**Background**

We supply steering and control sets to a large manufacturer of radio-controlled cars, boats and aircraft. Prices are reopened every year, and a set returned from the field costs us more than the part did. We need a standard-size analog servo: a small position actuator that turns an output shaft to the angle asked for by the receiver. It is a middle-priced product. Cost matters, but stripped teeth and sloppy steering matter more.

**Goals**

- 60,000 servos a year.
- At 6 V: 0.71 N m at stall, 60 degrees in 0.105 s unloaded.
- Working load 1.3 kg at 18 mm from the axis, in short moves.
- Travel 90 degrees each way. A wrong signal may drive it to the end of its travel at full torque without damage.
- Free play at the output no more than 1 degree.
- Pushrod throws from 10 to 18 mm, with the arms supplied.
- A taller, stronger version may follow and should reuse as much tooling as possible.

**Constraints**

- Mounting cut-out 41.5 x 21 mm, in plates of 3 to 6 mm. Fixing holes on 49 x 10 mm centres. The output axis lies 9.75 mm off the middle, on the long centre line.
- At most 31 mm below the plate, and 17 mm above it to the end of the shaft.
- Standard 25-tooth output spline, 5.9 mm, with an M3 thread.
- The lead leaves the end nearest the output and ends in the usual three-pole plug at 2.54 mm.
- Supply 4.8 to 6 V; pulses of 1 to 2 ms every 20 ms.
- At most 65 g with arms and mounting kit.
- Dry dust and vibration; no immersion.
- The kit must fix the servo to wood and isolate it from vibration.

The maker moulds plastics and rubber, casts, presses, machines and cuts gears, and assembles electronics. It buys in heat treatment, plating, sintered and moulded metal, motors, bearings and fasteners.

## Design

**What the shaft has to carry**

The stall torque sets the strength of everything. On the shortest throw, 10 mm, it is 0.71 / 0.010 = 71 N at the pushrod. The working load is 1.3 x 9.81 x 0.018 = 0.23 N m, a third of stall. I size teeth, shaft and bearings for stall, and the motor's heat for short moves at a third of it.

The cut-out leaves me a body of 40.5 x 20 mm. With 1.2 mm walls, the inside is 17.6 mm wide. That width decides most of what follows.

**Motor and reduction**

I take a brushed motor, 16 mm across and 18 mm long, with 5.3 mN m at stall and 20,000 rpm free. Laid across the body, its can alone is longer than the 17.6 mm inside. Laid lengthwise it needs a right-angle gear. So it stands upright at the end away from the output, with its axis 20 mm from the output axis.

The speed asks for about 208:1. Three meshes of 5.9 each would need a last wheel of 18.8 mm pitch diameter on 11 mm centres, which is wider than the inside. If the last mesh stays at 2.7, the other two need 8.8 each, which means 88 teeth of module 0.18 on 9 mm centres. That is too fine for a knock on a steering arm. I use four meshes: 10:50, 11:49, 10:35 and 12:32, together 207.9:1.

- Torque: 5.3 mN m x 208 x 0.65 = 0.71 N m. The 65% efficiency is my estimate.
- Speed: 20,000 / 208 = 96 rpm, or 0.104 s for 60 degrees.

There is no length for a fourth axis, so the train folds back on itself. Gears 1 and 3 share a 2 mm pin between motor and output. Gear 2 sits above the motor, where a through pin would run into the motor pinion. It therefore turns on journals of its own, between a bush in the roof and a bush on a small hood over that pinion. A hollow hub on wheel 2 reaches over the hood and lifts the second pinion to the level of wheel 3.

**Teeth**

At the last mesh the force is 0.71 / 0.008 = 89 N. On 4 mm of face at module 0.5 that bends the teeth at about 89 / (4 x 0.5 x 0.33) = 135 MPa, twice what acetal bears. Plastic gears are out.

Metal is graded by load. The motor pinion and the first two wheels are brass, and the first pinion is phosphor bronze. The second and third pinions are hardened 42CrMo4, and the third wheel is cut from the same steel, bought heat-treated. The third pinion would run steel on steel on the pin, so it has a bronze sleeve.

Each compound gear is a pinion whose teeth are turned down at one end and pressed into a broached eye in its wheel. The teeth carry the torque, so the press can be light, 0.015 mm, and closes the bore by only about 0.01 mm.

The output gear is one piece with its shaft. Turning it from bar would leave a blind hexagon and a 25-tooth spline to cut. At this volume I have it metal injection moulded in 420 stainless steel with both formed. The seats are then turned, and the wheel is hobbed true to them.

**Keeping the horn steady**

Plain bores in the case would be cheapest. The upper one would see 165 N on 6 x 2.5 mm, or 11 MPa, rocking in dusty plastic, and the play would grow. I use two ball bearings 9 mm apart, 6 x 10 x 2.5 above and 5 x 9 x 2.5 below. With 71 N at the arm, 8.35 mm above the upper bearing, and 94 N at the teeth, the worst sums are about 165 N and 130 N. Static ratings are near 215 and 165 N.

The lower bearing sits inside the gear's hub, on a hollow spigot of the deck. The potentiometer's shaft comes up through that spigot into an acetal coupler in the gear. It slides there, so a push on the horn goes to the bearings and not to the sensor.

For the end stops, a 2 mm steel pin in the output gear meets two posts in the top case at 100 degrees each way. The potentiometer turns 220 degrees, so the stops act first. The pin sees 0.71 / 0.0057 = 125 N. A flat post would touch it along a line, so the posts are hollowed to the pin and share the load over about 3 mm², roughly 42 MPa.

**Four layers of case**

Gears go in from above and electronics from below, so a deck in the middle suits both. An aluminium case would cool the motor better. But the case holds about 11 g of plastic, and the same walls in aluminium would add some 14 g and break the mass limit. Top, middle and bottom are moulded polycarbonate (PC). The brass bushes are moulded in, which places them without a press fit in thin plastic.

Between middle and bottom I put a plain ABS frame, 5 mm high. It costs one more mould and one more joint. In return, a taller version can gain height there and keep the middle case's mould, which is the difficult one.

Tongues 0.7 mm deep or a little less close the seams against dust. Four 2 x 28 mm screws from below clamp the stack and reach 6.4 mm into the top case, where they cut their own thread.

The motor is held by two M1.6 screws with a dry locking patch, because liquid thread locker cracks PC. Its boss has only 0.04 mm of play in the deck. The pilot is open toward gear 1, and this fit alone sets the first mesh.

**Lead and mounting**

The board lies beside the motor, pinched between ribs of the frame and the bottom case. Three cores of 1.4 mm leave through a rubber relief in the lowest seam. The relief stands 4.1 mm out, so the servo has to tilt into its cut-out, and the low exit allows that. The potentiometer's wires are folded once, so the board can be soldered beside the open case.

The tabs take rubber grommets with brass eyelets. The eyelet stops the screw once the rubber is squeezed by 0.2 mm, so a hard-driven screw cannot flatten the isolation. Two glass-filled nylon horns cover the throws from 10 to 18 mm.

**Order of assembly**

1. With the middle case upside down, fit the potentiometer.
2. Turn it upright. Slide gear 1 in sideways, since its wheel reaches under the hood, and drop in the pin.
3. Set the case down over the motor. Fit the motor's screws, gear 2, the lower bearing, the output gear, gear 3 and the upper bearing, all from above.
4. Close the top case, grip both cases and turn them over.
5. Add the frame, the board with its lead, the bottom case and the screws. The motor's tags are soldered last, and neutral is trimmed before closing.

For service, the four screws open the electronics first.

**Check against the brief**

- **Stall torque and speed:** 0.71 N m and 0.104 s on paper, each with 1% in hand. Both rest on the motor's data and on gear friction; to be tested. The speed leaves out gear drag, and 0.05 mN m at the motor uses up that 1%, so I expect a miss: the motor must be faster at the same torque.
- **Working load:** a third of the stall torque, so there is force in hand; the motor's heat in repeated short moves is to be tested. Held for minutes it puts about 4 W into the motor (0.67 A x 6 V) and overheats it. The board in the model has no cut-out yet.
- **Travel:** the stops leave 90 degrees each way with 10 to spare. Whether the pulses drive the full 90 rests on the board's parts; to be tested.
- **Full torque at the end of travel:** missed if the wrong signal lasts, since the stalled motor then takes 2 A x 6 V = 12 W and burns out. Before release the board must get a cut-out that stops the motor's current before the winding overheats, at stall or under the held working load; both are to be tested. I still have to work out its current and delay from the winding's heating, so that it spares the short moves, and how the steering comes back afterwards. A plain fuse won't do: 0.1 ohm beside the motor's 3 ohm (6 V / 2 A) takes 3% of a stall torque that has only 1% to spare. For a short hit the posts hold the torque on paper (42 MPa, where PC yields near 60); the blow of a fast arrival must first be worked out from the rotor's inertia, and is to be tested.
- **Throws:** met, with holes from 10 to 18 mm.
- **Free play:** 0.4 degrees from the teeth and an estimated 0.5 from the pins make 0.9, without the tolerances of teeth and moulded centres, which I still have to add up; to be tested.
- **Cut-out, hole pattern and axis:** met: body 40.5 x 20 mm, holes on 49 x 10, axis 9.75 off the middle. In 3 mm plate the servo tilts in. In 6 mm plate I expect the relief to have to give about 0.3 mm; to be tested.
- **Height:** met, at most 26.9 mm below the plate and 15.3 mm above it on the grommets (limits 31 and 17).
- **Spline, thread, lead exit and plug:** met: 25 teeth on 5.94 mm, M3, the output's end, three poles at 2.54 mm.
- **Fixing to wood:** four 2.1 x 15 mm wood screws. In 3 mm plate only about 2 mm of thread bites; to be tested.
- **Supply and signal:** these rest on the servo chip and its timing parts; to be tested.
- **Mass:** about 56 g with the kit, by estimate; to be weighed.
- **Dust and vibration:** the seams are stepped but the shaft has no seal, and the grommets' isolation is unproven; to be tested. The upper bearing, now open, must get shields, which make it 3 mm wide and its seat deeper, or the shaft a seal.
- **Taller, stronger version:** met in part. The frame gives the height, but the output wheel and the bearings have little left for more torque. That needs a wider output wheel and larger bearings, and so a new mould for a taller top case and new inserts in the middle case's mould.
- **Volume and price:** moulding and hobbing suit 60,000 a year; not costed. Motor, bearings, pins and screws are bought in.

The weak spot I would watch is the output wheel. It is hobbed after sintering and stays unhardened, while its flanks see about 1,070 MPa at stall. Unhardened 420 starts to yield at some 600 MPa of contact pressure, so the wheel must be hardened after hobbing and its seats finished afterwards. Denting at stall and wear there decide the servo's life, and both are to be tested.

design.py (build123d, millimetres) builds the pieces and their assembly, and ends with product, the parts list, where each made piece names the folder of its shop programs. Its other words: bodies: what moves as one, the first standing still; joins: how the copies of a body hold; joints: a tree, each at 0 in the pose drawn; flexible: thin and springy; stops: copies that meet at the end of a range; couples: gears, screws, belts and cables; cables: drawn only; order: each copy with the way it comes from, and how far; show: about six seconds of the product at work; beside: lies by the product; part_of: the larger machine; in_place: wound, tied or threaded where it sits; yearly: how many are made in a year; spec: the ratings, loads, sizes and flows of such a product; drives: what moves each axis; tools: tool points with their payload; tolerances: datums, sizes and fits that matter, by piece. Part 1 of 2:

FILE: design.py
"""Standard analog RC servo with metal gears, and the horns and mounting kit that come with it."""

from collections import namedtuple
from functools import cache
from math import acos, atan2, cos, degrees, hypot, pi, radians, sin, tan

from build123d import *


# ---- Case: four layers, each with a tongue that enters the rim of the one below
LENGTH, WIDTH, HEIGHT, CORNER = 40.5, 20, 38, 1.3
DRAFT, WALL = 0.6, 1.2
SEAM_LOW, SEAM_MID, SEAM_TOP = 6.5, 11.5, 24.2
SPACER_PROUD = 0.05
RIM, LIP, LIP_PLAY = 0.5, 0.7, 0.05
BEVEL_HEIGHT, BEVEL_INSET = 4.5, 1.9
SCREW_X, SCREW_Y, SCREW_SEAT = 17.6, 7.3, 2
SCREW_D, SCREW_LENGTH, SCREW_HEAD, SCREW_HEAD_HEIGHT = 2, 28, 3.8, 1.6
SCREW_HOLE, SCREW_PILOT, SCREW_BOSS = 2.3, 1.7, 2.2
LEAD_IN = 0.3
SLOPE = tan(radians(DRAFT))
TOP_INSET = SPACER_PROUD + (SEAM_TOP - SEAM_MID) * SLOPE

# ---- Top case
TAB_Z, TAB_TOP, TAB_END, TAB_TIP_WIDTH, TAB_CHAMFER = 27.5, 30, 27, 18.8, 0.25
TAB_HOLE, TAB_SLOT, TAB_PITCH_X, TAB_PITCH_Y = 4.6, 3, 49, 10  # standard servo mount, 49 x 10
HAUNCH_Z, SHOULDER_Z, ROOF_Z, SHOULDER_ROUND = 31.8, 35, 36.5, 0.45
ARCH_START, ARCH_MID, ARCH_END, CHEEK = 13.6, (19.2, 32.6), 22.5, 0.8
CAP_LEDGE, CAP_INSET, CAP_END, CAP_CORNER = 0.5, 2.2, 13.2, 3.2
GUSSET_END, GUSSET_TOP, GUSSET_WIDTH, SEAT_ROUND = 26, 31.5, 1.2, 1.8
GROOVE_X, GROOVE_PITCH, GROOVE_WIDTH, GROOVE_DEPTH, GROOVE_Y, GROOVE_Z = -3.4, 2.3, 1.2, 0.35, 5, 31.2
COLLAR_D, COLLAR_BORE, COLLAR_FLOOR, SHAFT_HOLE = 12.4, 9.2, 37.7, 6.6
LABEL_X, LABEL_LENGTH, LABEL_WIDTH, LABEL_CORNER, LABEL_THICK = 5.7, 10, 13, 0.6, 0.1
OUTPUT_ROOM, GEAR_ROOM, CEILING_Z = 8.75, 8.35, 35.2
POST_X, POST_Y, POST_THICK, POST_CLEAR = 1.3, 4.7, 3.5, 0.15

# ---- Gear train, 208:1; pinions are shifted out, wheels are shifted in and thinned by the backlash
Gear = namedtuple("Gear", "module teeth shift thin angle", defaults=(0, 20))
# Play at the output: 0.4 degrees in the teeth and 0.5 on the pins
MOTOR_PINION, WHEEL_1 = Gear(0.3, 10, 0.4), Gear(0.3, 50, -0.4, 0.08)
PINION_1, WHEEL_2 = Gear(0.3, 11, 0.5), Gear(0.3, 49, -0.5, 0.06)
PINION_2, WHEEL_3 = Gear(0.4, 10, 0.4), Gear(0.4, 35, -0.4, 0.04)
PINION_3, OUTPUT = Gear(0.5, 12, 0.3), Gear(0.5, 32, -0.3, 0.03)
OUTPUT_X = -9.75
MIDDLE_X = OUTPUT_X + OUTPUT.module * (OUTPUT.teeth + PINION_3.teeth) / 2
MOTOR_X = MIDDLE_X + WHEEL_1.module * (WHEEL_1.teeth + MOTOR_PINION.teeth) / 2
TONGUE_Z, DECK_Z, DECK = 23.6, 23, 1.4
MOTOR_PINION_Z, MOTOR_PINION_LENGTH, MOTOR_PINION_BORE = 22.7, 2.4, 1.45
WHEEL_1_FACE, WHEEL_2_FACE, WHEEL_3_FACE, OUTPUT_FACE = 1.2, 1.5, 2, 4
HUB_D, HUB_BORE, HUB_WEB = 9.6, 8, 1.4
# A gear that has risen by its whole float still clears the one above it by GEAR_CLEAR
GEAR_FLOAT, OUTPUT_FLOAT, GEAR_CLEAR, GREASE_GAP, CASE_GAP = 0.2, 0.1, 0.3, 0.05, 0.2
GEAR_STEP, GEAR_SEAT_Z = GEAR_FLOAT + GEAR_CLEAR, DECK_Z + CASE_GAP
PINION_1_LENGTH = WHEEL_1_FACE + WHEEL_2_FACE + 2 * GEAR_STEP
STUB_3_LENGTH = WHEEL_3_FACE + CASE_GAP  # the stub stands proud of wheel 3 and keeps its teeth off the roof's bushes
PINION_3_LENGTH = OUTPUT_FACE + OUTPUT_FLOAT + GEAR_CLEAR + STUB_3_LENGTH
HUB_HEIGHT = WHEEL_2_FACE + PINION_3_LENGTH - STUB_3_LENGTH
PINION_2_LENGTH = HUB_WEB + GEAR_STEP + STUB_3_LENGTH
WHEEL_1_Z = GEAR_SEAT_Z + GREASE_GAP
WHEEL_2_Z = WHEEL_1_Z + WHEEL_1_FACE + GEAR_STEP
PINION_2_Z = WHEEL_2_Z + HUB_HEIGHT - HUB_WEB
PINION_3_Z = WHEEL_1_Z + PINION_1_LENGTH + GREASE_GAP
WHEEL_3_Z = PINION_3_Z + PINION_3_LENGTH - STUB_3_LENGTH
OUTPUT_Z = GEAR_SEAT_Z + PINION_1_LENGTH
BUSH_Z = OUTPUT_Z + PINION_3_LENGTH + GEAR_FLOAT
# One end of each pinion is turned down to stub teeth, which are pressed into the broached eye of its wheel
Stub = namedtuple("Stub", "gear d eye length")
STUB_1, STUB_2, STUB_3 = Stub(PINION_1, 3.6, 3.1, WHEEL_1_FACE), Stub(PINION_2, 4.3, 3.6, HUB_WEB), Stub(PINION_3, 6.2, 5.4, STUB_3_LENGTH)
# The stub teeth carry the torque, so the presses are light: they close a running bore by about 0.01, which leaves 0.02 on the middle pin
STUB_PRESS, SLEEVE_PRESS, SLEEVE_D, EDGE = 0.015, 0.01, 3.2, 0.1
# Gears 1 and 3 run on the middle pin, and gear 2 on its pinion's own journals
PIN_D, PIN_BORE, PIN_SEAT, JOURNAL_D, JOURNAL_LENGTH = 2, 2.03, 2.01, 1.99, 1.4
MIDDLE_PIN_LENGTH, PIN_FLOAT, PIN_CHAMFER = 13.8, 0.1, 0.2
BUSH_D, BUSH_LENGTH, BUSH_WAIST, BUSH_GROOVE, BUSH_BOSS, BUSH_PROUD = 3.6, 1.5, 3.2, 0.5, 6.4, 0.1
MIDDLE_PIN_Z = GEAR_SEAT_Z - BUSH_LENGTH
HOOD_D, HOOD_ROOF, HOOD_TOP, HOOD_NECK, HOOD_MOUTH = 7.2, 25.9, 27, 5.8, 1.2
HOOD_SLOPE = tan(radians(3))  # the mould's halves shut on each other across the hood's mouth
HOOD_SEAT_Z = PINION_2_Z - GREASE_GAP

# ---- Output shaft, with the standard 25-tooth servo spline and M3 thread
SPLINE, SPLINE_LENGTH, SHAFT_TOP, SPLINE_CHAMFER = Gear(0.22, 25, 0, 0.02, 30), 3.3, 42, 0.4
NECK_D, NECK_Z, SHAFT_D = 4.9, 37.5, 6.8
THREAD_D, THREAD_PITCH, THREAD_DEPTH, TAP_DRILL, TAP_DRILL_DEPTH = 3, 0.5, 5, 2.5, 6.7
# MR106 and MR95, open, 9 apart: at stall on the horn's inner hole they carry 165 and 130 N, of static ratings near 215 and 165
Bearing = namedtuple("Bearing", "bore d width")
UPPER, LOWER = Bearing(6, 10, 2.5), Bearing(5, 9, 2.5)
UPPER_Z, LOWER_Z = BUSH_Z + CASE_GAP, GEAR_SEAT_Z + WHEEL_1_FACE + GEAR_STEP
SEAT_PLAY = 0.005  # both bearings slide on to the gear by hand
RING, RELIEF, LOWER_SHOULDER, OUTPUT_HUB = 0.6, 0.15, 5.8, 12
RIB_COUNT, RIB_REACH, RIB_THICK, RIB_HEIGHT = 5, 8.2, 1.3, LOWER_Z - GEAR_CLEAR - DECK_Z
SOCKET_AF, SOCKET_Z, SOCKET_ROOM, SOCKET_ROOM_DEPTH = 4.5, LOWER_Z + LOWER.width + 2 * RELIEF, 3, 2.8
COUPLER_LENGTH, COUPLER_GRIP, COUPLER_SLIP, COUPLER_GATE = 2.5, 0.03, 0.03, 2
COUPLER_RIB, COUPLER_RIB_PITCH, COUPLER_CRUSH = 0.2, 1.1, 0.04
STOP_R, STOP_PIN_LENGTH, STOP_PIN_DEPTH, STOP_HOLE, STOP_DRILL, STOP_DRILL_DEPTH = 5.7, 5, 2.4, 1.98, 1.9, 2.9
TRAVEL, OVERTRAVEL = 90, 10  # the widest command, and how far beyond it the hard stops stand

# ---- Motor, potentiometer and board
MOTOR_D, MOTOR_LENGTH, MOTOR_Z, MOTOR_BOSS, MOTOR_SHAFT = 16, 18, 21.3, 5, 1.5
MOTOR_ROOM, MOTOR_SCREW_Y, MOTOR_TAG_X, MOTOR_TAG_Y, MOTOR_TAG_DROP = 8.2, 5.6, -3.5, 4.5, 1.5
MOTOR_PILOT_PLAY = 0.04  # close, because the pilot is open toward gear 1 and alone sets the first mesh
SMALL_SCREW_D, SMALL_SCREW_PITCH, SMALL_SCREW_HOLE, SMALL_SCREW_PILOT = 1.6, 0.35, 1.8, 1.35
MOTOR_SCREW_LENGTH, MOTOR_SCREW_HEAD, POT_SCREW_LENGTH = 3.5, 3.8, 5
POT_D, POT_HEIGHT, POT_PLATE, POT_EAR_X, POT_EAR_D, POT_SEAT = 10.8, 4.4, 0.8, 7.3, 3.4, 1.5
POT_SHAFT, POT_SHAFT_FLAT, POT_SHAFT_HOLE, POT_TAG_Y, POT_TAG_PITCH, POT_TAG_DROP = 2.5, 0.78, 2.8, 6.3, 2.5, 1.5
POT_FLAT_Z, POT_SHAFT_TOP = 10.2, 13
POT_Z = DECK_Z - DECK - CASE_GAP - POT_HEIGHT  # it seats on its ears alone, and its body stays clear of the deck
PAD_SIZE, PAD_CORNER, PAD_THICK = 8, 1.5, 2
BOARD_THICK, BOARD_X0, BOARD_X1, BOARD_WIDTH, BOARD_NOTCH = 1, -17.8, 1.9, 17.1, 2.4
BOARD_Z = SEAM_LOW - LIP - BOARD_THICK
LEDGE_XS, LEDGE_WIDTH, LEDGE_Y = (-13.9, -1.4), 1, 7.9
LEAD_PADS = [(-13.6, y) for y in (-2.2, 0, 2.2)]
POT_PADS = [(OUTPUT_X + k * POT_TAG_PITCH, 6.9) for k in (-1, 0, 1)]
MOTOR_PADS = [(0.3, y) for y in (-MOTOR_TAG_Y, MOTOR_TAG_Y)]
POWER_HOLE, SIGNAL_HOLE = 1, 0.6

# ---- Lead, strain relief and plug
CORE_D, LEAD_Z = 1.4, SEAM_LOW  # low enough for the servo to tilt into its 41.5 x 21 cut-out
RELIEF_WIDTH, RELIEF_HEIGHT, RELIEF_FLANGE, RELIEF_SNOUT, RELIEF_SQUEEZE = 6.4, 3.2, 0.9, 3.2, 0.3
PLUG_LENGTH, PLUG_WIDTH, PLUG_THICK, PLUG_PITCH = 14.3, 8, 2.7, 2.54  # three-pole RC plug at 2.54 mm
PLUG_AT, PLUG_TILT, HANK_Y = (-69.9, 27.2), 28, -2
TIE_AT, TIE_TILT, TIE_WIDTH, TIE_THICK, TIE_HEIGHT = (-53.8, 18.7), 14, 3, 0.25, 7.8

# ---- Horns
HORN_HEIGHT, HORN_THICK, HORN_HUB, HORN_SOCKET = 5.5, 1.8, 8.8, 3.1
HORN_GRIP = 0.015  # the socket is so much smaller than the spline, a push fit without play
HORN_RIM, HORN_RIM_HEIGHT, HORN_RECESS, HORN_RECESS_DEPTH, HORN_BORE = 7.8, 0.4, 6.2, 1.1, 3.1
HORN_RING, HORN_TICKS, LINE_WIDTH, LINE_DEPTH = 5.2, 8, 0.4, 0.2
HORN_HOLE, HORN_BIG_HOLE = 1.8, 2.5
T_HOLES, T_REACH, T_WIDTH, T_TIP_WIDTH, T_TIP = (10, 14, 18), 21.4, 11.8, 10.8, 3.8
T_SHORT_HOLES, T_SHORT_REACH, T_SHORT_WIDTH = (10.5, 14.5), 17.7, 11.8
X_HOLES, X_DISC, X_ROOT_WIDTH, X_TIP_R, X_RINGS = (10, 13, 16), 24.4, 8.4, 2.6, (7.4, 8.8, 10)

# ---- Mounting kit
GROMMET_LENGTH, GROMMET_WIDTH, GROMMET_FLANGE, GROMMET_HOLE, GROMMET_OFFSET = 8.1, 6, 0.8, 2.8, 0.7
GROMMET_GRIP, GROMMET_SQUEEZE = 0.1, 0.2  # its groove is narrower than the tab is thick, and the eyelet stops the screw at this squeeze
GROMMET_HEIGHT = TAB_TOP - TAB_Z - GROMMET_GRIP + 2 * GROMMET_FLANGE
EYELET_D, EYELET_FLANGE, EYELET_WALL, EYELET_BEND, EYELET_NOSE, EYELET_HOLE = 3, 4.8, 0.2, 0.3, 0.05, 2.15
EYELET_LENGTH = GROMMET_HEIGHT + GROMMET_GRIP - GROMMET_SQUEEZE + EYELET_WALL
MOUNT_SCREW_D, MOUNT_SCREW_LENGTH, MOUNT_SCREW_HEAD, MOUNT_SCREW_PLAIN, MOUNT_SCREW_PITCH = 2.1, 15, 5.2, 5, 1
HORN_SCREW_LENGTH, HORN_SCREW_HEAD = 5, 6
# Where the kit lies: x, y and heading
T_HORN_AT, X_HORN_AT, HORN_SCREW_AT = (44, -30.8, 15.5), (67.7, -13.3, -23), (25.2, -56.6, 164)
GROMMETS_AT = [(-0.6, -73.8, -30), (5.4, -63.6, -30), (14.4, -65.7, -31), (9, -76, -30)]
EYELETS_AT = [(4.8, -49.7, -12), (8.4, -45.7, -41), (12.2, -42.8, -45), (16.6, -40.7, -68)]
MOUNT_SCREWS_AT = [(-22.2, -61.1, -5), (-19.6, -56.3, -18), (-16.7, -51.9, -28), (-13.1, -48, -36)]

BASE = (Align.CENTER, Align.CENTER, Align.MIN)
CORNERS = [(sx * SCREW_X, sy * SCREW_Y) for sx in (-1, 1) for sy in (-1, 1)]
BUSHES = [(MIDDLE_X, 0, BUSH_Z), (MOTOR_X, 0, BUSH_Z)]
LOWER_BUSHES = [(MIDDLE_X, 0, MIDDLE_PIN_Z), (MOTOR_X, 0, HOOD_SEAT_Z - BUSH_LENGTH)]


# ---------------------------------------------------------------- sketches that several pieces share
def level(z):
    return Plane.XY.offset(z)


def polar(r, angle):
    return r * cos(angle), r * sin(angle)


def tip_d(gear):
    return gear.module * (gear.teeth + 2 + 2 * gear.shift)


def root_d(gear):
    return gear.module * (gear.teeth - 2.5 + 2 * gear.shift)


def half_tooth(gear, r):
    """Half the angle that a tooth fills at radius r."""
    pressure, pitch_r = radians(gear.angle), gear.module * gear.teeth / 2
    thick = gear.module * (pi / 2 + 2 * gear.shift * tan(pressure)) - gear.thin
    roll = acos(min(1, pitch_r * cos(pressure) / r))
    return thick / (2 * pitch_r) + tan(pressure) - pressure - tan(roll) + roll


@cache
def teeth(gear):
    """An involute outline with one tooth on +X."""
    root, tip = root_d(gear) / 2, tip_d(gear) / 2
    foot = max(root, gear.module * gear.teeth / 2 * cos(radians(gear.angle)))
    flank, step = (foot, (foot + tip) / 2, tip), 2 * pi / gear.teeth
    undercut = foot - root > 0.02
    with BuildSketch() as outline:
        with BuildLine():
            for k in range(gear.teeth):
                rise, fall = ([polar(r, k * step + side * half_tooth(gear, r)) for r in flank] for side in (-1, 1))
                ThreePointArc(*rise)
                Line(rise[-1], fall[-1])
                ThreePointArc(*fall)
                gap = [k * step + half_tooth(gear, foot), (k + 1) * step - half_tooth(gear, foot)]
                floor = [polar(root, a) for a in gap] if undercut else []
                Polyline(fall[0], *floor, polar(foot, gap[1]))
        make_face()
    return outline.sketch


def eye_points(stub):
    """Corners of the broach that cuts a wheel's eye for the stub teeth."""
    gear, radii = stub.gear, (stub.eye / 2 - EDGE / 2, (stub.eye + stub.d) / 4, (stub.d - STUB_PRESS) / 2)
    side = [(r, half_tooth(gear, r) - STUB_PRESS / 4 / r) for r in radii]
    tooth = [(r, -a) for r, a in side] + [(radii[-1], 0)] + side[::-1]
    return [polar(r, 2 * pi * k / gear.teeth + a) for k in range(gear.teeth) for r, a in tooth]


def eye(stub, z=0):
    with BuildSketch(level(z)) as outline:
        Polygon(*eye_points(stub), align=None)
        Circle(stub.eye / 2)
    return outline.sketch


def d_shape(d, flat, z):
    with BuildSketch(level(z)) as outline:
        Circle(d / 2)
        with Locations((flat + d / 2, 0)):
            Rectangle(d, d, mode=Mode.SUBTRACT)
    return outline.sketch


def hexagon(across_flats, z):
    """With a corner on +Y."""
    with BuildSketch(level(z)) as outline:
        RegularPolygon(across_flats / 2, 6, major_radius=False, rotation=30)
    return outline.sketch


def section(points):
    """A half section (radius, height) to revolve about Z."""
    with BuildSketch(Plane.XZ) as outline:
        Polygon(*points, align=None)
    return outline.sketch


def disc(d, z, *places):
    with BuildSketch(level(z)) as outline:
        with Locations(*places or [(0, 0)]):
            Circle(d / 2)
    return outline.sketch


def plan(inset, z, corner=None):
    """The case's outline, drawn in by inset."""
    with BuildSketch(level(z)) as outline:
        RectangleRounded(LENGTH - 2 * inset, WIDTH - 2 * inset, corner or CORNER - inset)
    return outline.sketch


def room(inset, z, boss=SCREW_BOSS, corner=0.5):
    """The inside of a case layer, between its four screw bosses."""
    with BuildSketch(level(z)) as outline:
        Rectangle(LENGTH - 2 * inset, WIDTH - 2 * inset)
        with Locations([(x + boss * x / SCREW_X, y + boss * y / SCREW_Y) for x, y in CORNERS]):
            RectangleRounded(4 * boss, 4 * boss, boss, mode=Mode.SUBTRACT)
        walls = [v for v in outline.vertices() if abs(v.X) > LENGTH / 2 - inset - 0.01 or abs(v.Y) > WIDTH / 2 - inset - 0.01]
        fillet(walls, corner)
    return outline.sketch


def nose(half, end, z, corner=0):
    """An outline that is round about the output end and square toward the motor."""
    centre = (WIDTH - LENGTH) / 2
    with BuildSketch(level(z)) as outline:
        with BuildLine():
            Polyline((centre, -half), (end, -half), (end, half), (centre, half))
            ThreePointArc((centre, half), (centre - half, 0), (centre, -half))
        make_face()
        if corner:
            fillet(outline.vertices().group_by(Axis.X)[-1], corner)
    return outline.sketch


def drafted(outline, height):
    """A prism that narrows by the mould's draft as it rises from its outline."""
    with BuildPart() as prism:
        extrude(outline, height)
        draft(prism.faces().filter_by(lambda f: abs(f.normal_at().Z) < 0.01), level(outline.bounding_box().min.Z), DRAFT)
    return prism.part


def funnel(d, z, way, x=0, y=0, size=LEAD_IN):
    """The lead-in at the mouth of a bore; way is +1 if the bore runs up from z."""
    with BuildPart() as cone:
        with Locations(Plane((x, y, z), z_dir=(0, 0, way))):
            Cone(d / 2 + size, d / 2 - size, 2 * size, align=BASE)
    return cone.part


# ---------------------------------------------------------------- case
def half_width(z):
    """Half the top case's width above the tabs' underside, where its mould parts."""
    return WIDTH / 2 - TOP_INSET + (2 * TAB_Z - SEAM_TOP - z) * SLOPE


END_WALL = half_width(TAB_Z) + (LENGTH - WIDTH) / 2


@cache
def crown():
    """The round nose and the arch over the motor end, with their rounded shoulder."""
    with BuildPart() as body:
        extrude(nose(half_width(TAB_Z + 1), ARCH_END + 0.5, TAB_Z + 1), SHOULDER_Z - TAB_Z - 1, taper=DRAFT)
        with BuildSketch(Plane.XZ) as sky:
            with BuildLine():
                arch = ThreePointArc((ARCH_START, SHOULDER_Z), ARCH_MID, (ARCH_END, TAB_TOP))
                Polyline(arch @ 1, arch @ 1 + (arch % 1) * 2, (TAB_END, HEIGHT), (0, HEIGHT), (0, SHOULDER_Z), arch @ 0)
            make_face()
            fillet(sky.vertices().filter_by(lambda v: abs(v.X - ARCH_START) < 0.01), 2)
        extrude(amount=WIDTH, both=True, mode=Mode.SUBTRACT)
        walls = body.faces().filter_by(lambda f: abs(f.normal_at().Z) < 0.05 and f.center().X < ARCH_END)
        upper = body.faces().filter_by(lambda f: f.normal_at().Z > 0.05)
        fillet([e for f in upper for e in f.edges() if any(e.is_same(w) for side in walls for w in side.edges())], SHOULDER_ROUND)
    return body.part


@cache
def cap():
    """The bevelled flat that carries the label and the collar."""
    with BuildPart() as body:
        extrude(nose(half_width(SHOULDER_Z) - CAP_LEDGE, CAP_END, SHOULDER_Z, CAP_CORNER), ROOF_Z - SHOULDER_Z, taper=degrees(atan2(CAP_INSET, ROOF_Z - SHOULDER_Z)))
        fillet(body.edges().group_by(Axis.Z)[-1], 1)
    return body.part


@cache
def groove():
    """The cutter for one round-ended groove over a shoulder."""
    wall, ledge = half_width(SHOULDER_Z), half_width(SHOULDER_Z) - CAP_LEDGE
    floor = [(half_width(GROOVE_Z) - GROOVE_DEPTH, GROOVE_Z), (wall - GROOVE_DEPTH, SHOULDER_Z - GROOVE_DEPTH * 2), (ledge - CAP_INSET - GROOVE_DEPTH / 3, ROOF_Z - GROOVE_DEPTH), (GROOVE_Y, ROOF_Z - GROOVE_DEPTH)]
    with BuildPart() as cutter:
        with BuildSketch(Plane.YZ):
            Polygon(*floor, (GROOVE_Y, HEIGHT), (WIDTH / 2 + 1, HEIGHT), (WIDTH / 2 + 1, GROOVE_Z), align=None)
        extrude(amount=GROOVE_WIDTH / 2, both=True)
        ends = cutter.edges().filter_by(Axis.Y).group_by(Axis.Z)[0] + cutter.edges().filter_by(Axis.Z).group_by(Axis.Y)[0]
        fillet(ends, GROOVE_WIDTH / 2 - 0.05)
    return cutter.part


def stop_posts():
    """The hard stops. Each is hollowed to the stop pin, so that 125 N at stall bears on 3 mm2; their lower corners lead the bearing in"""
    foot, gap = OUTPUT_Z + OUTPUT_FACE + OUTPUT_FLOAT + GEAR_CLEAR, UPPER.d + 2 * POST_CLEAR
    with BuildPart() as posts:
        with BuildSketch(level(CEILING_Z)):
            with Locations((OUTPUT_X + POST_X, POST_Y)):
                Rectangle(POST_THICK, WIDTH / 2 - POST_Y, align=(Align.MIN, Align.MIN))
            with Locations((OUTPUT_X, 0)):
                Circle(gap / 2, mode=Mode.SUBTRACT)
                with Locations(polar(STOP_R, radians(180 - TRAVEL - OVERTRAVEL))):
                    Circle(PIN_D / 2, mode=Mode.SUBTRACT)
        extrude(amount=foot - CEILING_Z, taper=DRAFT)
        mirror(about=Plane.XZ)
        add(funnel(gap, foot, 1, OUTPUT_X), mode=Mode.SUBTRACT)
    return posts.part


def gear_floor(z):
    """The outline of the gear chamber, in the top case and in the sunken deck."""
    end = END_WALL - WALL
    with BuildSketch(level(z)) as floor:
        with Locations(((OUTPUT_X + end) / 2, 0)):
            Rectangle(end - OUTPUT_X, 2 * GEAR_ROOM)
        with Locations((OUTPUT_X, 0)):
            Circle(OUTPUT_ROOM)
        with Locations([(SCREW_X + SCREW_BOSS, side * (SCREW_Y + SCREW_BOSS)) for side in (-1, 1)]):
            RectangleRounded(4 * SCREW_BOSS, 4 * SCREW_BOSS, SCREW_BOSS, mode=Mode.SUBTRACT)
        fillet(floor.vertices().filter_by(lambda v: v.X > end - 0.01 or abs(abs(v.Y) - GEAR_ROOM) < 0.01), 0.6)
    return floor.sketch


@cache
def gear_room():
    """The chamber under the top case's roof."""
    eaves = SHOULDER_Z - 1
    with BuildPart() as chamber:
        add(drafted(gear_floor(TONGUE_Z), eaves - TONGUE_Z))
        with BuildSketch(level(eaves)):
            with Locations(((OUTPUT_X + MOTOR_X) / 2 - 2.8, 0)):
                SlotCenterToCenter(MOTOR_X - OUTPUT_X - 5.6, 2 * GEAR_ROOM - 0.4)
        extrude(amount=CEILING_Z - eaves, taper=55)
        with BuildSketch(Plane.XZ):
            with BuildLine():
                arch = ThreePointArc((ARCH_START - 3, eaves + 0.1), (ARCH_MID[0] - 0.7, ARCH_MID[1] - 1), (ARCH_END - 0.9, TAB_TOP - 0.9))
                Polyline(arch @ 1, (ARCH_END, HEIGHT), (ARCH_START - 3, HEIGHT), arch @ 0)
            make_face()
        extrude(amount=WIDTH, both=True, mode=Mode.SUBTRACT)
        extrude(disc(COLLAR_D, UPPER_Z, (OUTPUT_X, 0)), 2, mode=Mode.SUBTRACT)
        extrude(disc(BUSH_BOSS, BUSH_Z + BUSH_PROUD, (MIDDLE_X, 0), (MOTOR_X, 0)), 2, mode=Mode.SUBTRACT)
        add(stop_posts(), mode=Mode.SUBTRACT)
    return chamber.part


@cache
def make_top_case():
    half = half_width(TAB_Z)
    with BuildPart() as case:
        # Tabs and the haunch beside the nose
        with BuildSketch(level(TAB_Z)) as plate:
            side = [(-TAB_END, TAB_TIP_WIDTH / 2), (-ARCH_END - 0.6, half), (ARCH_END + 0.6, half), (TAB_END, TAB_TIP_WIDTH / 2)]
            Polygon(*[(x, -y) for x, y in side], *side[::-1], align=None)
            fillet(plate.vertices().filter_by(lambda v: abs(v.X) > TAB_END - 0.01), 0.6)
        extrude(amount=HAUNCH_Z - TAB_Z, taper=DRAFT)
        with BuildSketch(Plane.XZ) as sky:
            Polygon((-TAB_END - 1, TAB_TOP), (-ARCH_END, TAB_TOP), (-END_WALL, HAUNCH_Z), (-END_WALL, HEIGHT), (-TAB_END - 1, HEIGHT), align=None)
            Polygon((0, TAB_TOP), (TAB_END + 1, TAB_TOP), (TAB_END + 1, HEIGHT), (0, HEIGHT), align=None)
        extrude(amount=WIDTH, both=True, mode=Mode.SUBTRACT)
        add(crown())
        add(cap())
        # Seats for the grommets, between thin cheeks
        with BuildSketch(Plane.XZ):
            with Locations((END_WALL, TAB_TOP)):
                Rectangle(TAB_HOLE, TAB_HOLE, align=(Align.MIN, Align.MIN))
            with Locations((-END_WALL, TAB_TOP)):
                Rectangle(TAB_HOLE, TAB_HOLE, align=(Align.MAX, Align.MIN))
            with BuildLine():
                brow = JernArc((END_WALL, GUSSET_TOP - 0.6), (0, 1), SEAT_ROUND, 55)
                Polyline(brow @ 1, brow @ 1 + (brow % 1) * 3, (END_WALL, SHOULDER_Z), brow @ 0)
            make_face()
        extrude(amount=half - CHEEK, both=True, mode=Mode.SUBTRACT)
        with BuildSketch(Plane.XZ):
            for way in (-1, 1):
                Polygon(*[(way * (END_WALL - 1), TAB_TOP - 1), (way * GUSSET_END, TAB_TOP - 1), (way * GUSSET_END, TAB_TOP + 0.1), (way * END_WALL, GUSSET_TOP - 0.1), (way * (END_WALL - 1), GUSSET_TOP - 0.1)][::way], align=None)
        extrude(amount=GUSSET_WIDTH / 2, both=True)
        ridge = case.edges().filter_by(lambda e: abs(abs(e.center().Y) - GUSSET_WIDTH / 2) < 0.01 and e.center().Z > TAB_TOP + 0.5 and e.length > 4)
        fillet(ridge, 0.4)
        # Skirt and tongue
        loft([plan(TOP_INSET, SEAM_TOP), plan(WIDTH / 2 - half, TAB_Z)])
        extrude(plan(TOP_INSET + RIM + LIP_PLAY, TONGUE_Z), SEAM_TOP - TONGUE_Z)
        # Collar round the shaft
        with BuildSketch(Plane.XZ.shift_origin((OUTPUT_X, 0, 0))) as ring:
            Polygon((0, ROOF_Z), (COLLAR_D / 2, ROOF_Z), (COLLAR_D / 2, ROOF_Z + 0.3), (COLLAR_D / 2 - 0.2, ROOF_Z + 0.3), (COLLAR_D / 2 - 0.3, HEIGHT), (COLLAR_BORE / 2 + 0.1, HEIGHT), (COLLAR_BORE / 2, COLLAR_FLOOR), (0, COLLAR_FLOOR), align=None)
            fillet(ring.vertices().group_by(Axis.Y)[-1].sort_by(Axis.X)[-1], 0.8)
            fillet(ring.vertices().group_by(Axis.Y)[-1].sort_by(Axis.X)[0], 0.3)
        revolve(axis=Axis((OUTPUT_X, 0, 0), (0, 0, 1)))
        # Grooves and mounting holes
        with Locations([Location((GROOVE_X + k * GROOVE_PITCH, 0, 0), (0, 0, turn)) for k in (-1, 0, 1) for turn in (0, 180)]):
            add(groove(), mode=Mode.SUBTRACT)
        with BuildSketch(level(TAB_Z)):
            with GridLocations(TAB_PITCH_X, TAB_PITCH_Y, 2, 2):
                Circle(TAB_HOLE / 2)
            with GridLocations(2 * TAB_END, TAB_PITCH_Y, 2, 2):
                Rectangle(TAB_HOLE, TAB_SLOT)
        extrude(amount=TAB_TOP - TAB_Z, mode=Mode.SUBTRACT)
        with BuildSketch(Plane.XZ):  # the tabs' ends lead the grommets on
            with Locations([(way * TAB_END, z) for way in (-1, 1) for z in (TAB_Z, TAB_TOP)]):
                RegularPolygon(TAB_CHAMFER, 4)
        extrude(amount=WIDTH, both=True, mode=Mode.SUBTRACT)
        # Inside
        add(gear_room(), mode=Mode.SUBTRACT)
        extrude(disc(UPPER.d, UPPER_Z, (OUTPUT_X, 0)), UPPER.width + OUTPUT_FLOAT, mode=Mode.SUBTRACT)
        add(funnel(UPPER.d, UPPER_Z, 1, OUTPUT_X), mode=Mode.SUBTRACT)
        extrude(disc(UPPER.d - 2 * RING, UPPER_Z, (OUTPUT_X, 0)), UPPER.width + OUTPUT_FLOAT + EDGE, mode=Mode.SUBTRACT)
        extrude(disc(SHAFT_HOLE, UPPER_Z, (OUTPUT_X, 0)), HEIGHT - UPPER_Z, mode=Mode.SUBTRACT)
        with Locations(BUSHES):
            add(bush_room(), mode=Mode.SUBTRACT)
        extrude(disc(PIN_SEAT, BUSH_Z, (MIDDLE_X, 0)), MIDDLE_PIN_Z + MIDDLE_PIN_LENGTH + PIN_FLOAT - BUSH_Z, mode=Mode.SUBTRACT)
        extrude(disc(SCREW_PILOT, TONGUE_Z, *CORNERS), SCREW_SEAT + SCREW_LENGTH + 0.6 - TONGUE_Z, taper=DRAFT, mode=Mode.SUBTRACT)
        for x, y in CORNERS:
            add(funnel(SCREW_PILOT, TONGUE_Z, 1, x, y), mode=Mode.SUBTRACT)
    return case.part


def hood_shape():
    """The hood over the motor pinion, whose neck carries the lower bush of gear 2."""
    with BuildPart() as hood:
        with Locations((MOTOR_X, 0, DECK_Z)):
            Cone(HOOD_D / 2, HOOD_D / 2 - (HOOD_TOP - DECK_Z) * HOOD_SLOPE, HOOD_TOP - DECK_Z, align=BASE)
        extrude(disc(HOOD_NECK, HOOD_TOP, (MOTOR_X, 0)), HOOD_SEAT_Z - BUSH_PROUD - HOOD_TOP, taper=DRAFT)
    return hood.part


@cache
def make_middle_case():
    foot, ceiling = SEAM_MID - LIP, DECK_Z - DECK
    pot_ears = [(OUTPUT_X + side * POT_EAR_X, 0) for side in (-1, 1)]
    with BuildPart() as case:
        extrude(plan(SPACER_PROUD, SEAM_MID), SEAM_TOP - SEAM_MID, taper=DRAFT)
        extrude(plan(SPACER_PROUD + RIM + LIP_PLAY, foot), LIP)
        extrude(plan(TOP_INSET + RIM, TONGUE_Z), SEAM_TOP - TONGUE_Z, mode=Mode.SUBTRACT)
        extrude(gear_floor(DECK_Z), TONGUE_Z - DECK_Z, mode=Mode.SUBTRACT)
        # Pockets for potentiometer and motor, with a curved wall between them
        with BuildSketch(level(foot), mode=Mode.PRIVATE) as bay:
            add(room(SPACER_PROUD + WALL, 0))
            with Locations((MOTOR_X, 0)):
                Circle(MOTOR_ROOM + 1, mode=Mode.SUBTRACT)
            with Locations((MOTOR_X - 5.5, 0)):
                Rectangle(LENGTH, WIDTH, align=(Align.MIN, Align.CENTER), mode=Mode.SUBTRACT)
            fillet(bay.vertices().group_by(Axis.X)[-1], 0.5)
        add(drafted(bay.sketch, ceiling - foot), mode=Mode.SUBTRACT)
        extrude(disc(BUSH_BOSS, DECK_Z, (MIDDLE_X, 0)), MIDDLE_PIN_Z - WALL - DECK_Z)
        extrude(disc(2 * MOTOR_ROOM, foot, (MOTOR_X, 0)), MOTOR_Z - foot, taper=DRAFT, mode=Mode.SUBTRACT)
        # Seat and screw bosses of the potentiometer
        extrude(disc(POT_D + 2.1, ceiling - POT_SEAT, (OUTPUT_X, 0)), POT_SEAT)
        with BuildSketch(level(ceiling)):
            with Locations(pot_ears[1]):
                Circle(POT_EAR_D / 2)
            with Locations((pot_ears[0][0] - 0.5, 0)):
                RectangleRounded(POT_EAR_D + 1, POT_EAR_D, 0.6)
        extrude(amount=POT_Z - ceiling, taper=DRAFT)
        extrude(disc(POT_D + 0.1, POT_Z, (OUTPUT_X, 0)), ceiling - POT_Z, mode=Mode.SUBTRACT)
        extrude(disc(SMALL_SCREW_PILOT, POT_Z, *pot_ears), POT_SCREW_LENGTH - POT_PLATE + 0.5, mode=Mode.SUBTRACT)
        # Ribbed boss for the lower bearing, with the potentiometer's shaft inside
        with Locations((OUTPUT_X, 0, DECK_Z)):
            Cone(LOWER_SHOULDER / 2 + (LOWER_Z - DECK_Z) * SLOPE, LOWER_SHOULDER / 2, LOWER_Z - DECK_Z, align=BASE)
        with BuildSketch(level(DECK_Z), mode=Mode.PRIVATE) as rib:
            Rectangle(RIB_REACH, RIB_THICK, align=(Align.MIN, Align.CENTER))
        with Locations((OUTPUT_X, 0)):
            with PolarLocations(0, RIB_COUNT, 90, 180, endpoint=True):
                add(drafted(rib.sketch, RIB_HEIGHT))
        extrude(disc(LOWER.bore, LOWER_Z, (OUTPUT_X, 0)), LOWER.width)
        chamfer(case.edges().group_by(Axis.Z)[-1], LEAD_IN)
        extrude(disc(POT_SHAFT_HOLE + 0.1, ceiling, (OUTPUT_X, 0)), LOWER_Z + LOWER.width - ceiling, taper=DRAFT, mode=Mode.SUBTRACT)
        # Hood, open toward gear 1
        add(hood_shape())
        extrude(disc(MOTOR_BOSS + MOTOR_PILOT_PLAY, MOTOR_Z, (MOTOR_X, 0)), HOOD_ROOF - MOTOR_Z, taper=DRAFT, mode=Mode.SUBTRACT)
        with BuildSketch(level(MOTOR_Z)):
            with Locations((MOTOR_X, 0)):
                Circle(HOOD_D / 2 + 0.15)
            with Locations((MOTOR_X - HOOD_MOUTH + 0.05, 0)):
                Rectangle(HOOD_D, 2 * HOOD_D, align=(Align.MIN, Align.CENTER), mode=Mode.SUBTRACT)
        extrude(amount=HOOD_ROOF - MOTOR_Z, taper=DRAFT, mode=Mode.SUBTRACT)
        # Holes
        with Locations(LOWER_BUSHES):
            add(bush_room(), mode=Mode.SUBTRACT)
        extrude(disc(SMALL_SCREW_HOLE, MOTOR_Z, (MOTOR_X, -MOTOR_SCREW_Y), (MOTOR_X, MOTOR_SCREW_Y)), SEAM_TOP - MOTOR_Z, mode=Mode.SUBTRACT)
        extrude(disc(SCREW_HOLE + 0.06, foot, *CORNERS), TONGUE_Z - foot, taper=DRAFT, mode=Mode.SUBTRACT)
    return case.part


def ledges(z):
    """Ribs on the side walls that pinch the board's edges."""
    with BuildSketch(level(z)) as outline:
        with Locations([(x, side * (LEDGE_Y + 0.6)) for x in LEDGE_XS for side in (-1, 1)]):
            Rectangle(LEDGE_WIDTH, 1.2)
    return outline.sketch


def relief_notch():
    """The way for the strain relief, half in the spacer frame and half in the bottom case"""
    with BuildPart() as notch:
        with BuildSketch(Plane.YZ.offset(-LENGTH / 2)):
            with Locations((0, LEAD_Z)):
                RectangleRounded(RELIEF_WIDTH, RELIEF_HEIGHT, 0.5)
        extrude(amount=2, both=True)
    return notch.part


@cache
def make_spacer_frame():
    foot, floor = SEAM_LOW - LIP, SEAM_MID - LIP
    with BuildPart() as frame:
        extrude(plan(0, SEAM_LOW), SEAM_MID - SEAM_LOW, taper=DRAFT)
        extrude(plan(SPACER_PROUD + RIM + LIP_PLAY, foot), LIP)
        extrude(plan(SPACER_PROUD + RIM, floor), LIP, mode=Mode.SUBTRACT)
        add(drafted(room(WALL, foot), floor - foot), mode=Mode.SUBTRACT)
        extrude(ledges(floor), foot - floor, taper=DRAFT)
        extrude(disc(SCREW_HOLE, foot, *CORNERS), floor - foot, taper=DRAFT, mode=Mode.SUBTRACT)
        add(relief_notch(), mode=Mode.SUBTRACT)
    return frame.part


@cache
def make_bottom_case():
    floor, knee = SEAM_LOW - LIP, SPACER_PROUD + (SEAM_LOW - BEVEL_HEIGHT) * SLOPE
    notch = SCREW_HEAD / 2 + 0.2
    with BuildPart() as case:
        loft([plan(knee + BEVEL_INSET, 0, CORNER), plan(knee, BEVEL_HEIGHT), plan(SPACER_PROUD, SEAM_LOW)], ruled=True)
        extrude(plan(SPACER_PROUD + RIM, floor), LIP, mode=Mode.SUBTRACT)
        # Hollow, with screw bosses and ledges for the board
        with BuildPart(mode=Mode.SUBTRACT):
            loft([plan(WALL + BEVEL_INSET * (1 - WALL / BEVEL_HEIGHT) + 0.1, WALL, 0.5), plan(WALL + 0.1, BEVEL_HEIGHT - 0.3, 0.5), plan(WALL + 0.05, floor, 0.5)], ruled=True)
            for boss, top in ((SCREW_BOSS, floor), (notch + 1, SCREW_SEAT + 1.1)):
                with BuildSketch(level(top)):
                    with Locations([(x + boss * x / SCREW_X, y + boss * y / SCREW_Y) for x, y in CORNERS]):
                        RectangleRounded(4 * boss, 4 * boss, boss)
                extrude(amount=-top, taper=-DRAFT, mode=Mode.SUBTRACT)
            extrude(ledges(WALL), BOARD_Z - WALL, mode=Mode.SUBTRACT)
            with GridLocations(0, 2 * (LEDGE_Y + 0.6), 1, 2):
                with Locations((BOARD_X1 + 0.1 + LEDGE_WIDTH / 2, 0, WALL)):
                    Box(LEDGE_WIDTH, 1.2, floor - WALL, align=BASE, mode=Mode.SUBTRACT)
        # Open corners for the screw heads
        with BuildSketch():
            with Locations([(x + notch * x / SCREW_X, y + notch * y / SCREW_Y) for x, y in CORNERS]):
                RectangleRounded(4 * notch, 4 * notch, notch)
        extrude(amount=SCREW_SEAT, mode=Mode.SUBTRACT)
        extrude(disc(SCREW_HOLE, 0, *CORNERS), SEAM_LOW, mode=Mode.SUBTRACT)
        add(relief_notch(), mode=Mode.SUBTRACT)
    return case.part


def make_label():
    with BuildPart() as label:
        with BuildSketch():
            RectangleRounded(LABEL_LENGTH, LABEL_WIDTH, LABEL_CORNER)
        extrude(amount=LABEL_THICK)
    return label.part


# ---------------------------------------------------------------- gears
def bored(bore, length, outside):
    """A half section: the outside, closed by a bore with a lead-in at each end."""
    r = bore / 2
    return [(r + EDGE, 0), *outside, (r + EDGE, length), (r, length - EDGE), (r, EDGE)]


def pinion_outside(stub, length):
    """A pinion's blank from its stub end."""
    r, tip = stub.d / 2, tip_d(stub.gear) / 2
    return [(r - EDGE, 0), (r, 2 * EDGE), (r, stub.length), (tip, stub.length), (tip, length - EDGE), (tip - EDGE, length)]


def pinion(stub, length, bore=PIN_BORE):
    with BuildPart() as gear:
        extrude(teeth(stub.gear), length)
        outside = [(r + 0.01 * (r == tip_d(stub.gear) / 2), z) for r, z in pinion_outside(stub, length)]
        revolve(section(bored(bore, length, outside)), Axis.Z, mode=Mode.INTERSECT)
    return gear.part


def make_pinion_1():
    return pinion(STUB_1, PINION_1_LENGTH)


def make_pinion_2():
    """Hardened, and solid with its journals: a bore would leave too thin a rim under ten teeth."""
    outside = [(r + 0.01 * (r == tip_d(PINION_2) / 2), z) for r, z in pinion_outside(STUB_2, PINION_2_LENGTH)]
    with BuildPart() as gear:
        extrude(teeth(PINION_2), PINION_2_LENGTH)
        revolve(section([(0, 0), *outside, (0, PINION_2_LENGTH)]), Axis.Z, mode=Mode.INTERSECT)
        extrude(disc(JOURNAL_D, -JOURNAL_LENGTH), PINION_2_LENGTH + 2 * JOURNAL_LENGTH)
        chamfer(gear.edges().group_by(Axis.Z)[0] + gear.edges().group_by(Axis.Z)[-1], PIN_CHAMFER)
    return gear.part


def make_pinion_3():
    """Hardened, and lined with a bronze sleeve."""
    return pinion(STUB_3, PINION_3_LENGTH, SLEEVE_D - SLEEVE_PRESS)


def make_motor_pinion():
    """Its teeth are chamfered at the end that finds wheel 1 under the hood."""
    tip = tip_d(MOTOR_PINION) / 2 + 0.01
    with BuildPart() as gear:
        extrude(teeth(MOTOR_PINION), MOTOR_PINION_LENGTH)
        revolve(section(bored(MOTOR_PINION_BORE, MOTOR_PINION_LENGTH, [(tip, 0), (tip, MOTOR_PINION_LENGTH - LEAD_IN), (tip - LEAD_IN, MOTOR_PINION_LENGTH)])), Axis.Z, mode=Mode.INTERSECT)
    return gear.part


def eye_mouth(stub, z):
    """The countersink that leads the stub teeth into an eye from above."""
    return funnel(stub.eye, z, -1, size=(stub.d + EDGE - stub.eye) / 2)


def flat_wheel(gear, stub, face):
    with BuildPart() as wheel:
        extrude(teeth(gear), face)
        extrude(eye(stub), face, mode=Mode.SUBTRACT)
        add(eye_mouth(stub, face), mode=Mode.SUBTRACT)
    return wheel.part


def make_wheel_1():
    return flat_wheel(WHEEL_1, STUB_1, WHEEL_1_FACE)


def make_wheel_3():
    return flat_wheel(WHEEL_3, STUB_3, WHEEL_3_FACE)


def make_wheel_2():
    """Its tall hollow hub stands over the hood and lifts pinion 2 to the level of wheel 3."""
    with BuildPart() as wheel:
        extrude(teeth(WHEEL_2), WHEEL_2_FACE)
        extrude(disc(HUB_D, 0), HUB_HEIGHT)
        chamfer(wheel.edges().group_by(Axis.Z)[-1], LEAD_IN)
        extrude(disc(HUB_BORE, 0), HUB_HEIGHT - HUB_WEB, mode=Mode.SUBTRACT)
        extrude(eye(STUB_2), HUB_HEIGHT, mode=Mode.SUBTRACT)
        add(eye_mouth(STUB_2, HUB_HEIGHT), mode=Mode.SUBTRACT)
    return wheel.part


OUTPUT_LENGTH, OUTPUT_HUB_HEIGHT = SHAFT_TOP - LOWER_Z, OUTPUT_Z - LOWER_Z
SPLINE_Z, SOCKET_DEPTH = OUTPUT_LENGTH - SPLINE_LENGTH, SOCKET_Z + COUPLER_LENGTH - LOWER_Z


def spline(foot):
    """The horn's spline, from foot to the chamfered end of the shaft."""
    tip, top = tip_d(SPLINE) / 2 + 0.01, OUTPUT_LENGTH
    with BuildPart() as serration:
        extrude(teeth(SPLINE).moved(Location((0, 0, foot))), top - foot)
        revolve(section([(0, foot), (tip, foot), (tip, top - SPLINE_CHAMFER), (tip - SPLINE_CHAMFER, top), (0, top)]), Axis.Z, mode=Mode.INTERSECT)
    return serration.part


def socket():
    """The coupler's hexagon, and the room behind it that keeps the end of the potentiometer's shaft free"""
    with BuildPart() as hollow:
        extrude(hexagon(SOCKET_AF, 0), SOCKET_DEPTH)
        extrude(disc(SOCKET_ROOM, SOCKET_DEPTH), SOCKET_ROOM_DEPTH, taper=DRAFT)
    return hollow.part


def make_output_gear():
    """z = 0 is the end of the hub under its wheel, which holds the lower bearing."""
    seat, shoulder, neck, face = (UPPER.bore - SEAT_PLAY) / 2, UPPER_Z - LOWER_Z, NECK_Z - LOWER_Z, OUTPUT_HUB_HEIGHT + OUTPUT_FACE
    top, pocket = OUTPUT_LENGTH, (LOWER.d + SEAT_PLAY) / 2
    with BuildPart() as gear:
        add(spline(SPLINE_Z))
        revolve(section([(0, 0), (SHAFT_D / 2, 0), (SHAFT_D / 2, shoulder), (seat, shoulder), (seat, neck - LEAD_IN), (seat - LEAD_IN, neck), (NECK_D / 2, neck), (NECK_D / 2, SPLINE_Z), (0, SPLINE_Z)]), Axis.Z)
        extrude(disc(OUTPUT_HUB, 0), OUTPUT_HUB_HEIGHT)
        extrude(teeth(OUTPUT).moved(Location((0, 0, OUTPUT_HUB_HEIGHT))), OUTPUT_FACE)
        # Thread for the horn screw
        point = TAP_DRILL / 2 / tan(radians(70))
        revolve(section([(0, top - TAP_DRILL_DEPTH - point), (TAP_DRILL / 2, top - TAP_DRILL_DEPTH), (TAP_DRILL / 2, top - THREAD_DEPTH), (THREAD_D / 2, top - THREAD_DEPTH), (THREAD_D / 2, top - EDGE), (THREAD_D / 2 + EDGE, top), (0, top)]), Axis.Z, mode=Mode.SUBTRACT)
        # Seat of the lower bearing
        floor = SOCKET_Z - LOWER_Z
        revolve(section([(0, 0), (pocket + LEAD_IN, 0), (pocket, LEAD_IN), (pocket, LOWER.width), (pocket - RING, LOWER.width), (pocket - RING, floor), (0, floor)]), Axis.Z, mode=Mode.SUBTRACT)
        add(socket(), mode=Mode.SUBTRACT)
        # Blind hole of the stop pin
        extrude(disc(STOP_HOLE, face, (-STOP_R, 0)), -STOP_PIN_DEPTH, mode=Mode.SUBTRACT)
        point = STOP_DRILL / 2 / tan(radians(59))
        with Locations((-STOP_R, 0, face - STOP_DRILL_DEPTH)):
            Cylinder(STOP_DRILL / 2, STOP_DRILL_DEPTH, align=BASE, mode=Mode.SUBTRACT)
            Cone(0, STOP_DRILL / 2, point, align=(Align.CENTER, Align.CENTER, Align.MAX), mode=Mode.SUBTRACT)
    return gear.part


def make_coupler():
    """Pressed into the output gear, which closes its hole by the grip. The potentiometer's flatted shaft slides in it, so that the bearings take a push or pull."""
    rib_foot = POT_SHAFT_FLAT - COUPLER_CRUSH + COUPLER_RIB
    with BuildPart() as coupler:
        extrude(hexagon(SOCKET_AF + COUPLER_GRIP, 0), COUPLER_LENGTH)
        with Locations((0, COUPLER_GATE, 0)):  # a flat that keeps the gate off the socket's wall
            Box(SOCKET_AF, 1, COUPLER_LENGTH, align=(Align.CENTER, Align.MIN, Align.MIN), mode=Mode.SUBTRACT)
        chamfer(coupler.edges().group_by(Axis.Z)[-1], 0.2)
        extrude(d_shape(POT_SHAFT + COUPLER_GRIP + COUPLER_SLIP, rib_foot, 0), COUPLER_LENGTH, mode=Mode.SUBTRACT)
        with BuildSketch():  # two crush ribs bear on the shaft's flat and leave it no play
            with Locations((rib_foot, 0)):
                with GridLocations(0, COUPLER_RIB_PITCH, 1, 2):
                    RegularPolygon(COUPLER_RIB, 4)
        extrude(amount=COUPLER_LENGTH)
    return coupler.part


def bush_outside():
    r, waist, low, high = BUSH_D / 2, BUSH_WAIST / 2, (BUSH_LENGTH - BUSH_GROOVE) / 2, (BUSH_LENGTH + BUSH_GROOVE) / 2
    return [(r, 0), (r, low), (waist, low), (waist, high), (r, high), (r, BUSH_LENGTH)]


def bush_room():
    with BuildPart() as room:
        revolve(section([(0, 0), *bush_outside(), (0, BUSH_LENGTH)]), Axis.Z)
    return room.part


def make_pin_bush():
    """Moulded into the roof, the deck or the hood, which keys into its groove."""
    with BuildPart() as bush:
        revolve(section(bored(PIN_SEAT, BUSH_LENGTH, bush_outside())), Axis.Z)
    return bush.part


def sleeve_outside():
    r = SLEEVE_D / 2
    return [(r - EDGE, 0), (r, EDGE), (r, PINION_3_LENGTH - EDGE), (r - EDGE, PINION_3_LENGTH)]


def make_gear_sleeve():
    with BuildPart() as sleeve:
        revolve(section(bored(PIN_BORE, PINION_3_LENGTH, sleeve_outside())), Axis.Z)
    return sleeve.part


def make_pin(length):
    with BuildPart() as pin:
        Cylinder(PIN_D / 2, length, align=BASE)
        chamfer(pin.edges().filter_by(GeomType.CIRCLE), PIN_CHAMFER)
    return pin.part


def make_inner_ring(size):
    with BuildPart() as ring:
        extrude(disc(size.bore + 2 * RING, 0), size.width)
        extrude(disc(size.bore, 0), size.width, mode=Mode.SUBTRACT)
        chamfer(ring.edges().filter_by(GeomType.CIRCLE).group_by(SortBy.RADIUS)[0], EDGE)
    return ring.part


def make_outer_ring(size):
    """Balls and cage are drawn as one web on this ring"""
    r, cage, w = size.d / 2, size.bore / 2 + RING + 0.05, size.width
    with BuildPart() as ring:
        revolve(section([(cage, RELIEF), (r - RING, RELIEF), (r - RING, 0), (r - EDGE, 0), (r, EDGE), (r, w - EDGE), (r - EDGE, w), (r - RING, w), (r - RING, w - RELIEF), (cage, w - RELIEF)]), Axis.Z)
    return ring.part

# ---------------------------------------------------------------- electrics
def make_motor():
    """Can, magnets and brush cap; the front face is z = 0."""
    with BuildPart() as motor:
        extrude(disc(MOTOR_D, -MOTOR_LENGTH), MOTOR_LENGTH)
        fillet(motor.edges().filter_by(GeomType.CIRCLE), 0.5)
        extrude(disc(MOTOR_BOSS, -MOTOR_LENGTH - 1), MOTOR_LENGTH + 2)
        chamfer(motor.edges().group_by(Axis.Z)[-1], LEAD_IN)
        with Locations([(MOTOR_TAG_X, side * MOTOR_TAG_Y, -MOTOR_LENGTH - MOTOR_TAG_DROP) for side in (-1, 1)]):
            Box(0.4, 1.6, MOTOR_TAG_DROP, align=BASE)
        extrude(disc(11.6, 2 - MOTOR_LENGTH), MOTOR_LENGTH - 4.5, mode=Mode.SUBTRACT)
        extrude(disc(MOTOR_SHAFT + 0.06, -MOTOR_LENGTH), MOTOR_LENGTH + 1, mode=Mode.SUBTRACT)
        extrude(disc(SMALL_SCREW_D, -2.4, (0, -MOTOR_SCREW_Y), (0, MOTOR_SCREW_Y)), 2.4, mode=Mode.SUBTRACT)
    return motor.part


def make_motor_rotor():
    """Three-pole armature, commutator and shaft; the knurl under the pinion is drawn plain"""
    with BuildPart() as rotor:
        with BuildSketch(level(-13)):
            Circle(5.5)
            with PolarLocations(4.5, 3):
                Rectangle(4, 1.2, mode=Mode.SUBTRACT)
        extrude(amount=9.5)
        extrude(disc(3.5, 2.05 - MOTOR_LENGTH), MOTOR_LENGTH - 4.6)
        extrude(disc(MOTOR_SHAFT, 0.2 - MOTOR_LENGTH), MOTOR_PINION_Z + MOTOR_PINION_LENGTH - MOTOR_Z + MOTOR_LENGTH - 0.2)
        chamfer(rotor.edges().group_by(Axis.Z)[-1], 0.15)
    return rotor.part


def make_potentiometer():
    """z = 0 is the face of its ears that bears on the case's bosses."""
    with BuildPart() as pot:
        extrude(disc(POT_D, 0), POT_HEIGHT)
        chamfer(pot.edges().group_by(Axis.Z)[-1], LEAD_IN)
        with BuildSketch(level(-POT_PLATE)):
            Circle(POT_D / 2)
            SlotCenterToCenter(2 * POT_EAR_X, POT_EAR_D - 0.3)
            with Locations((0, POT_TAG_Y - 1.5)):
                Rectangle(3 * POT_TAG_PITCH, 4)
            with GridLocations(2 * POT_EAR_X, 0, 2, 1):
                Circle(SMALL_SCREW_HOLE / 2, mode=Mode.SUBTRACT)
        extrude(amount=POT_PLATE)
        with Locations([(k * POT_TAG_PITCH, POT_TAG_Y, -POT_PLATE - POT_TAG_DROP) for k in (-1, 0, 1)]):
            Box(1, 0.4, POT_TAG_DROP, align=BASE)
        extrude(disc(POT_D - 2, 0.5), 2, mode=Mode.SUBTRACT)
        extrude(disc(POT_SHAFT + 0.06, 0.5), POT_HEIGHT, mode=Mode.SUBTRACT)
    return pot.part


def make_potentiometer_shaft():
    """The wiper's disc and the shaft, whose flat keys it to the output gear."""
    with BuildPart() as shaft:
        extrude(disc(POT_D - 2.6, 0.55), 1.9)
        extrude(disc(POT_SHAFT, 1), POT_FLAT_Z - 1)
        extrude(d_shape(POT_SHAFT, POT_SHAFT_FLAT, POT_FLAT_Z), POT_SHAFT_TOP - POT_FLAT_Z)
        chamfer(shaft.edges().group_by(Axis.Z)[-1], LEAD_IN)
    return shaft.part


def make_insulating_pad():
    with BuildPart() as pad:
        with BuildSketch():
            RectangleRounded(PAD_SIZE, PAD_SIZE, PAD_CORNER)
        extrude(amount=PAD_THICK)
    return pad.part


def board_outline():
    x, y = BOARD_NOTCH - SCREW_X, SCREW_Y - BOARD_NOTCH
    with BuildSketch() as outline:
        side = [(BOARD_X0, y), (x, y), (x, BOARD_WIDTH / 2), (BOARD_X1, BOARD_WIDTH / 2)]
        Polygon(*[(u, -v) for u, v in side], *side[::-1], align=None)
        fillet(outline.vertices().filter_by(lambda v: abs(v.X - x) < 0.01 and abs(v.Y) < y + 0.01), BOARD_NOTCH - 0.3)
        fillet(outline.vertices().filter_by(lambda v: v.X < BOARD_X0 + 0.01 or abs(v.Y) > BOARD_WIDTH / 2 - 0.01), 0.4)
    return outline.sketch


def make_control_board():
    with BuildPart() as board:
        extrude(board_outline(), BOARD_THICK)
        extrude(disc(POWER_HOLE, 0, *LEAD_PADS, *MOTOR_PADS), BOARD_THICK, mode=Mode.SUBTRACT)
        extrude(disc(SIGNAL_HOLE, 0, *POT_PADS), BOARD_THICK, mode=Mode.SUBTRACT)
    return board.part


RELIEF_NECK = WALL + 0.1


def make_strain_relief():
    """The lead runs along X; x = 0 is the case's outer face. The case squeezes its neck on to the lead"""
    with BuildPart() as relief:
        with BuildSketch(Plane.YZ):
            RectangleRounded(RELIEF_WIDTH, RELIEF_HEIGHT + RELIEF_SQUEEZE, 0.5)
        extrude(amount=RELIEF_NECK)
        with BuildSketch(Plane.YZ.offset(-RELIEF_FLANGE), Plane.YZ.offset(RELIEF_NECK)):
            RectangleRounded(RELIEF_WIDTH + 1.6, RELIEF_HEIGHT + 1.4, 0.8)
        extrude(amount=RELIEF_FLANGE)
        with BuildSketch(Plane.YZ.offset(-RELIEF_FLANGE)):
            RectangleRounded(RELIEF_WIDTH + 0.4, RELIEF_HEIGHT + 0.5, 1.2)
        extrude(amount=-RELIEF_SNOUT, taper=6)
        with BuildSketch(Plane.YZ):
            SlotOverall(3 * CORE_D, CORE_D)
        extrude(amount=2 * RELIEF_SNOUT, both=True, mode=Mode.SUBTRACT)
    return relief.part


def make_plug():
    """The lead enters at x = 0 and the pins at the far end."""
    with BuildPart() as plug:
        with BuildSketch(Plane.YZ) as end:
            Rectangle(PLUG_WIDTH, PLUG_THICK)
            chamfer(end.vertices().group_by(Axis.Y)[0], 0.6)
        extrude(amount=-PLUG_LENGTH)
        with GridLocations(0, PLUG_PITCH, 1, 3):
            Box(2 * PLUG_LENGTH - 2, 1.7, 1.7, mode=Mode.SUBTRACT)
            Box(2 * PLUG_LENGTH + 1, 0.9, 0.9, mode=Mode.SUBTRACT)
            with Locations((-9.4, 0, 1.5)):  # window and latch of each contact
                Box(1.8, 1.8, 1.4, mode=Mode.SUBTRACT)
                with Locations((2.6, -0.8, 0), (2.6, 0.8, 0)):
                    Box(3.6, 0.2, 1.4, mode=Mode.SUBTRACT)
    return plug.part


def make_plug_contact():
    with BuildPart() as contact:
        with Locations((-7.6, 0, 0)):
            Box(11.2, 1.7, 1.7)
        with Locations((-9.4, 0, 0.6)):
            Box(1.6, 1.5, 1.2)
        with Locations((-11, 0, 0)):
            Box(7, 0.64, 0.64, mode=Mode.SUBTRACT)
    return contact.part


def make_twist_tie():
    """A foil band round the hank, with its twisted tail."""
    inside = 3 * CORE_D + 0.4
    with BuildPart() as tie:
        with BuildSketch(Plane.YZ):
            RectangleRounded(inside + 2 * TIE_THICK, TIE_HEIGHT + 2 * TIE_THICK, 1)
            RectangleRounded(inside, TIE_HEIGHT, 1 - TIE_THICK, mode=Mode.SUBTRACT)
        extrude(amount=TIE_WIDTH / 2, both=True)
        with Locations(Location((0, 1.2, TIE_HEIGHT / 2 + 0.5), (0, -22, 8))):
            Box(1.6, 2, 0.7)
            with Locations(Location((2.2, 0.4, 0), (25, 0, 0))):
                Box(5, TIE_WIDTH - 0.6, 2 * TIE_THICK)
    return tie.part
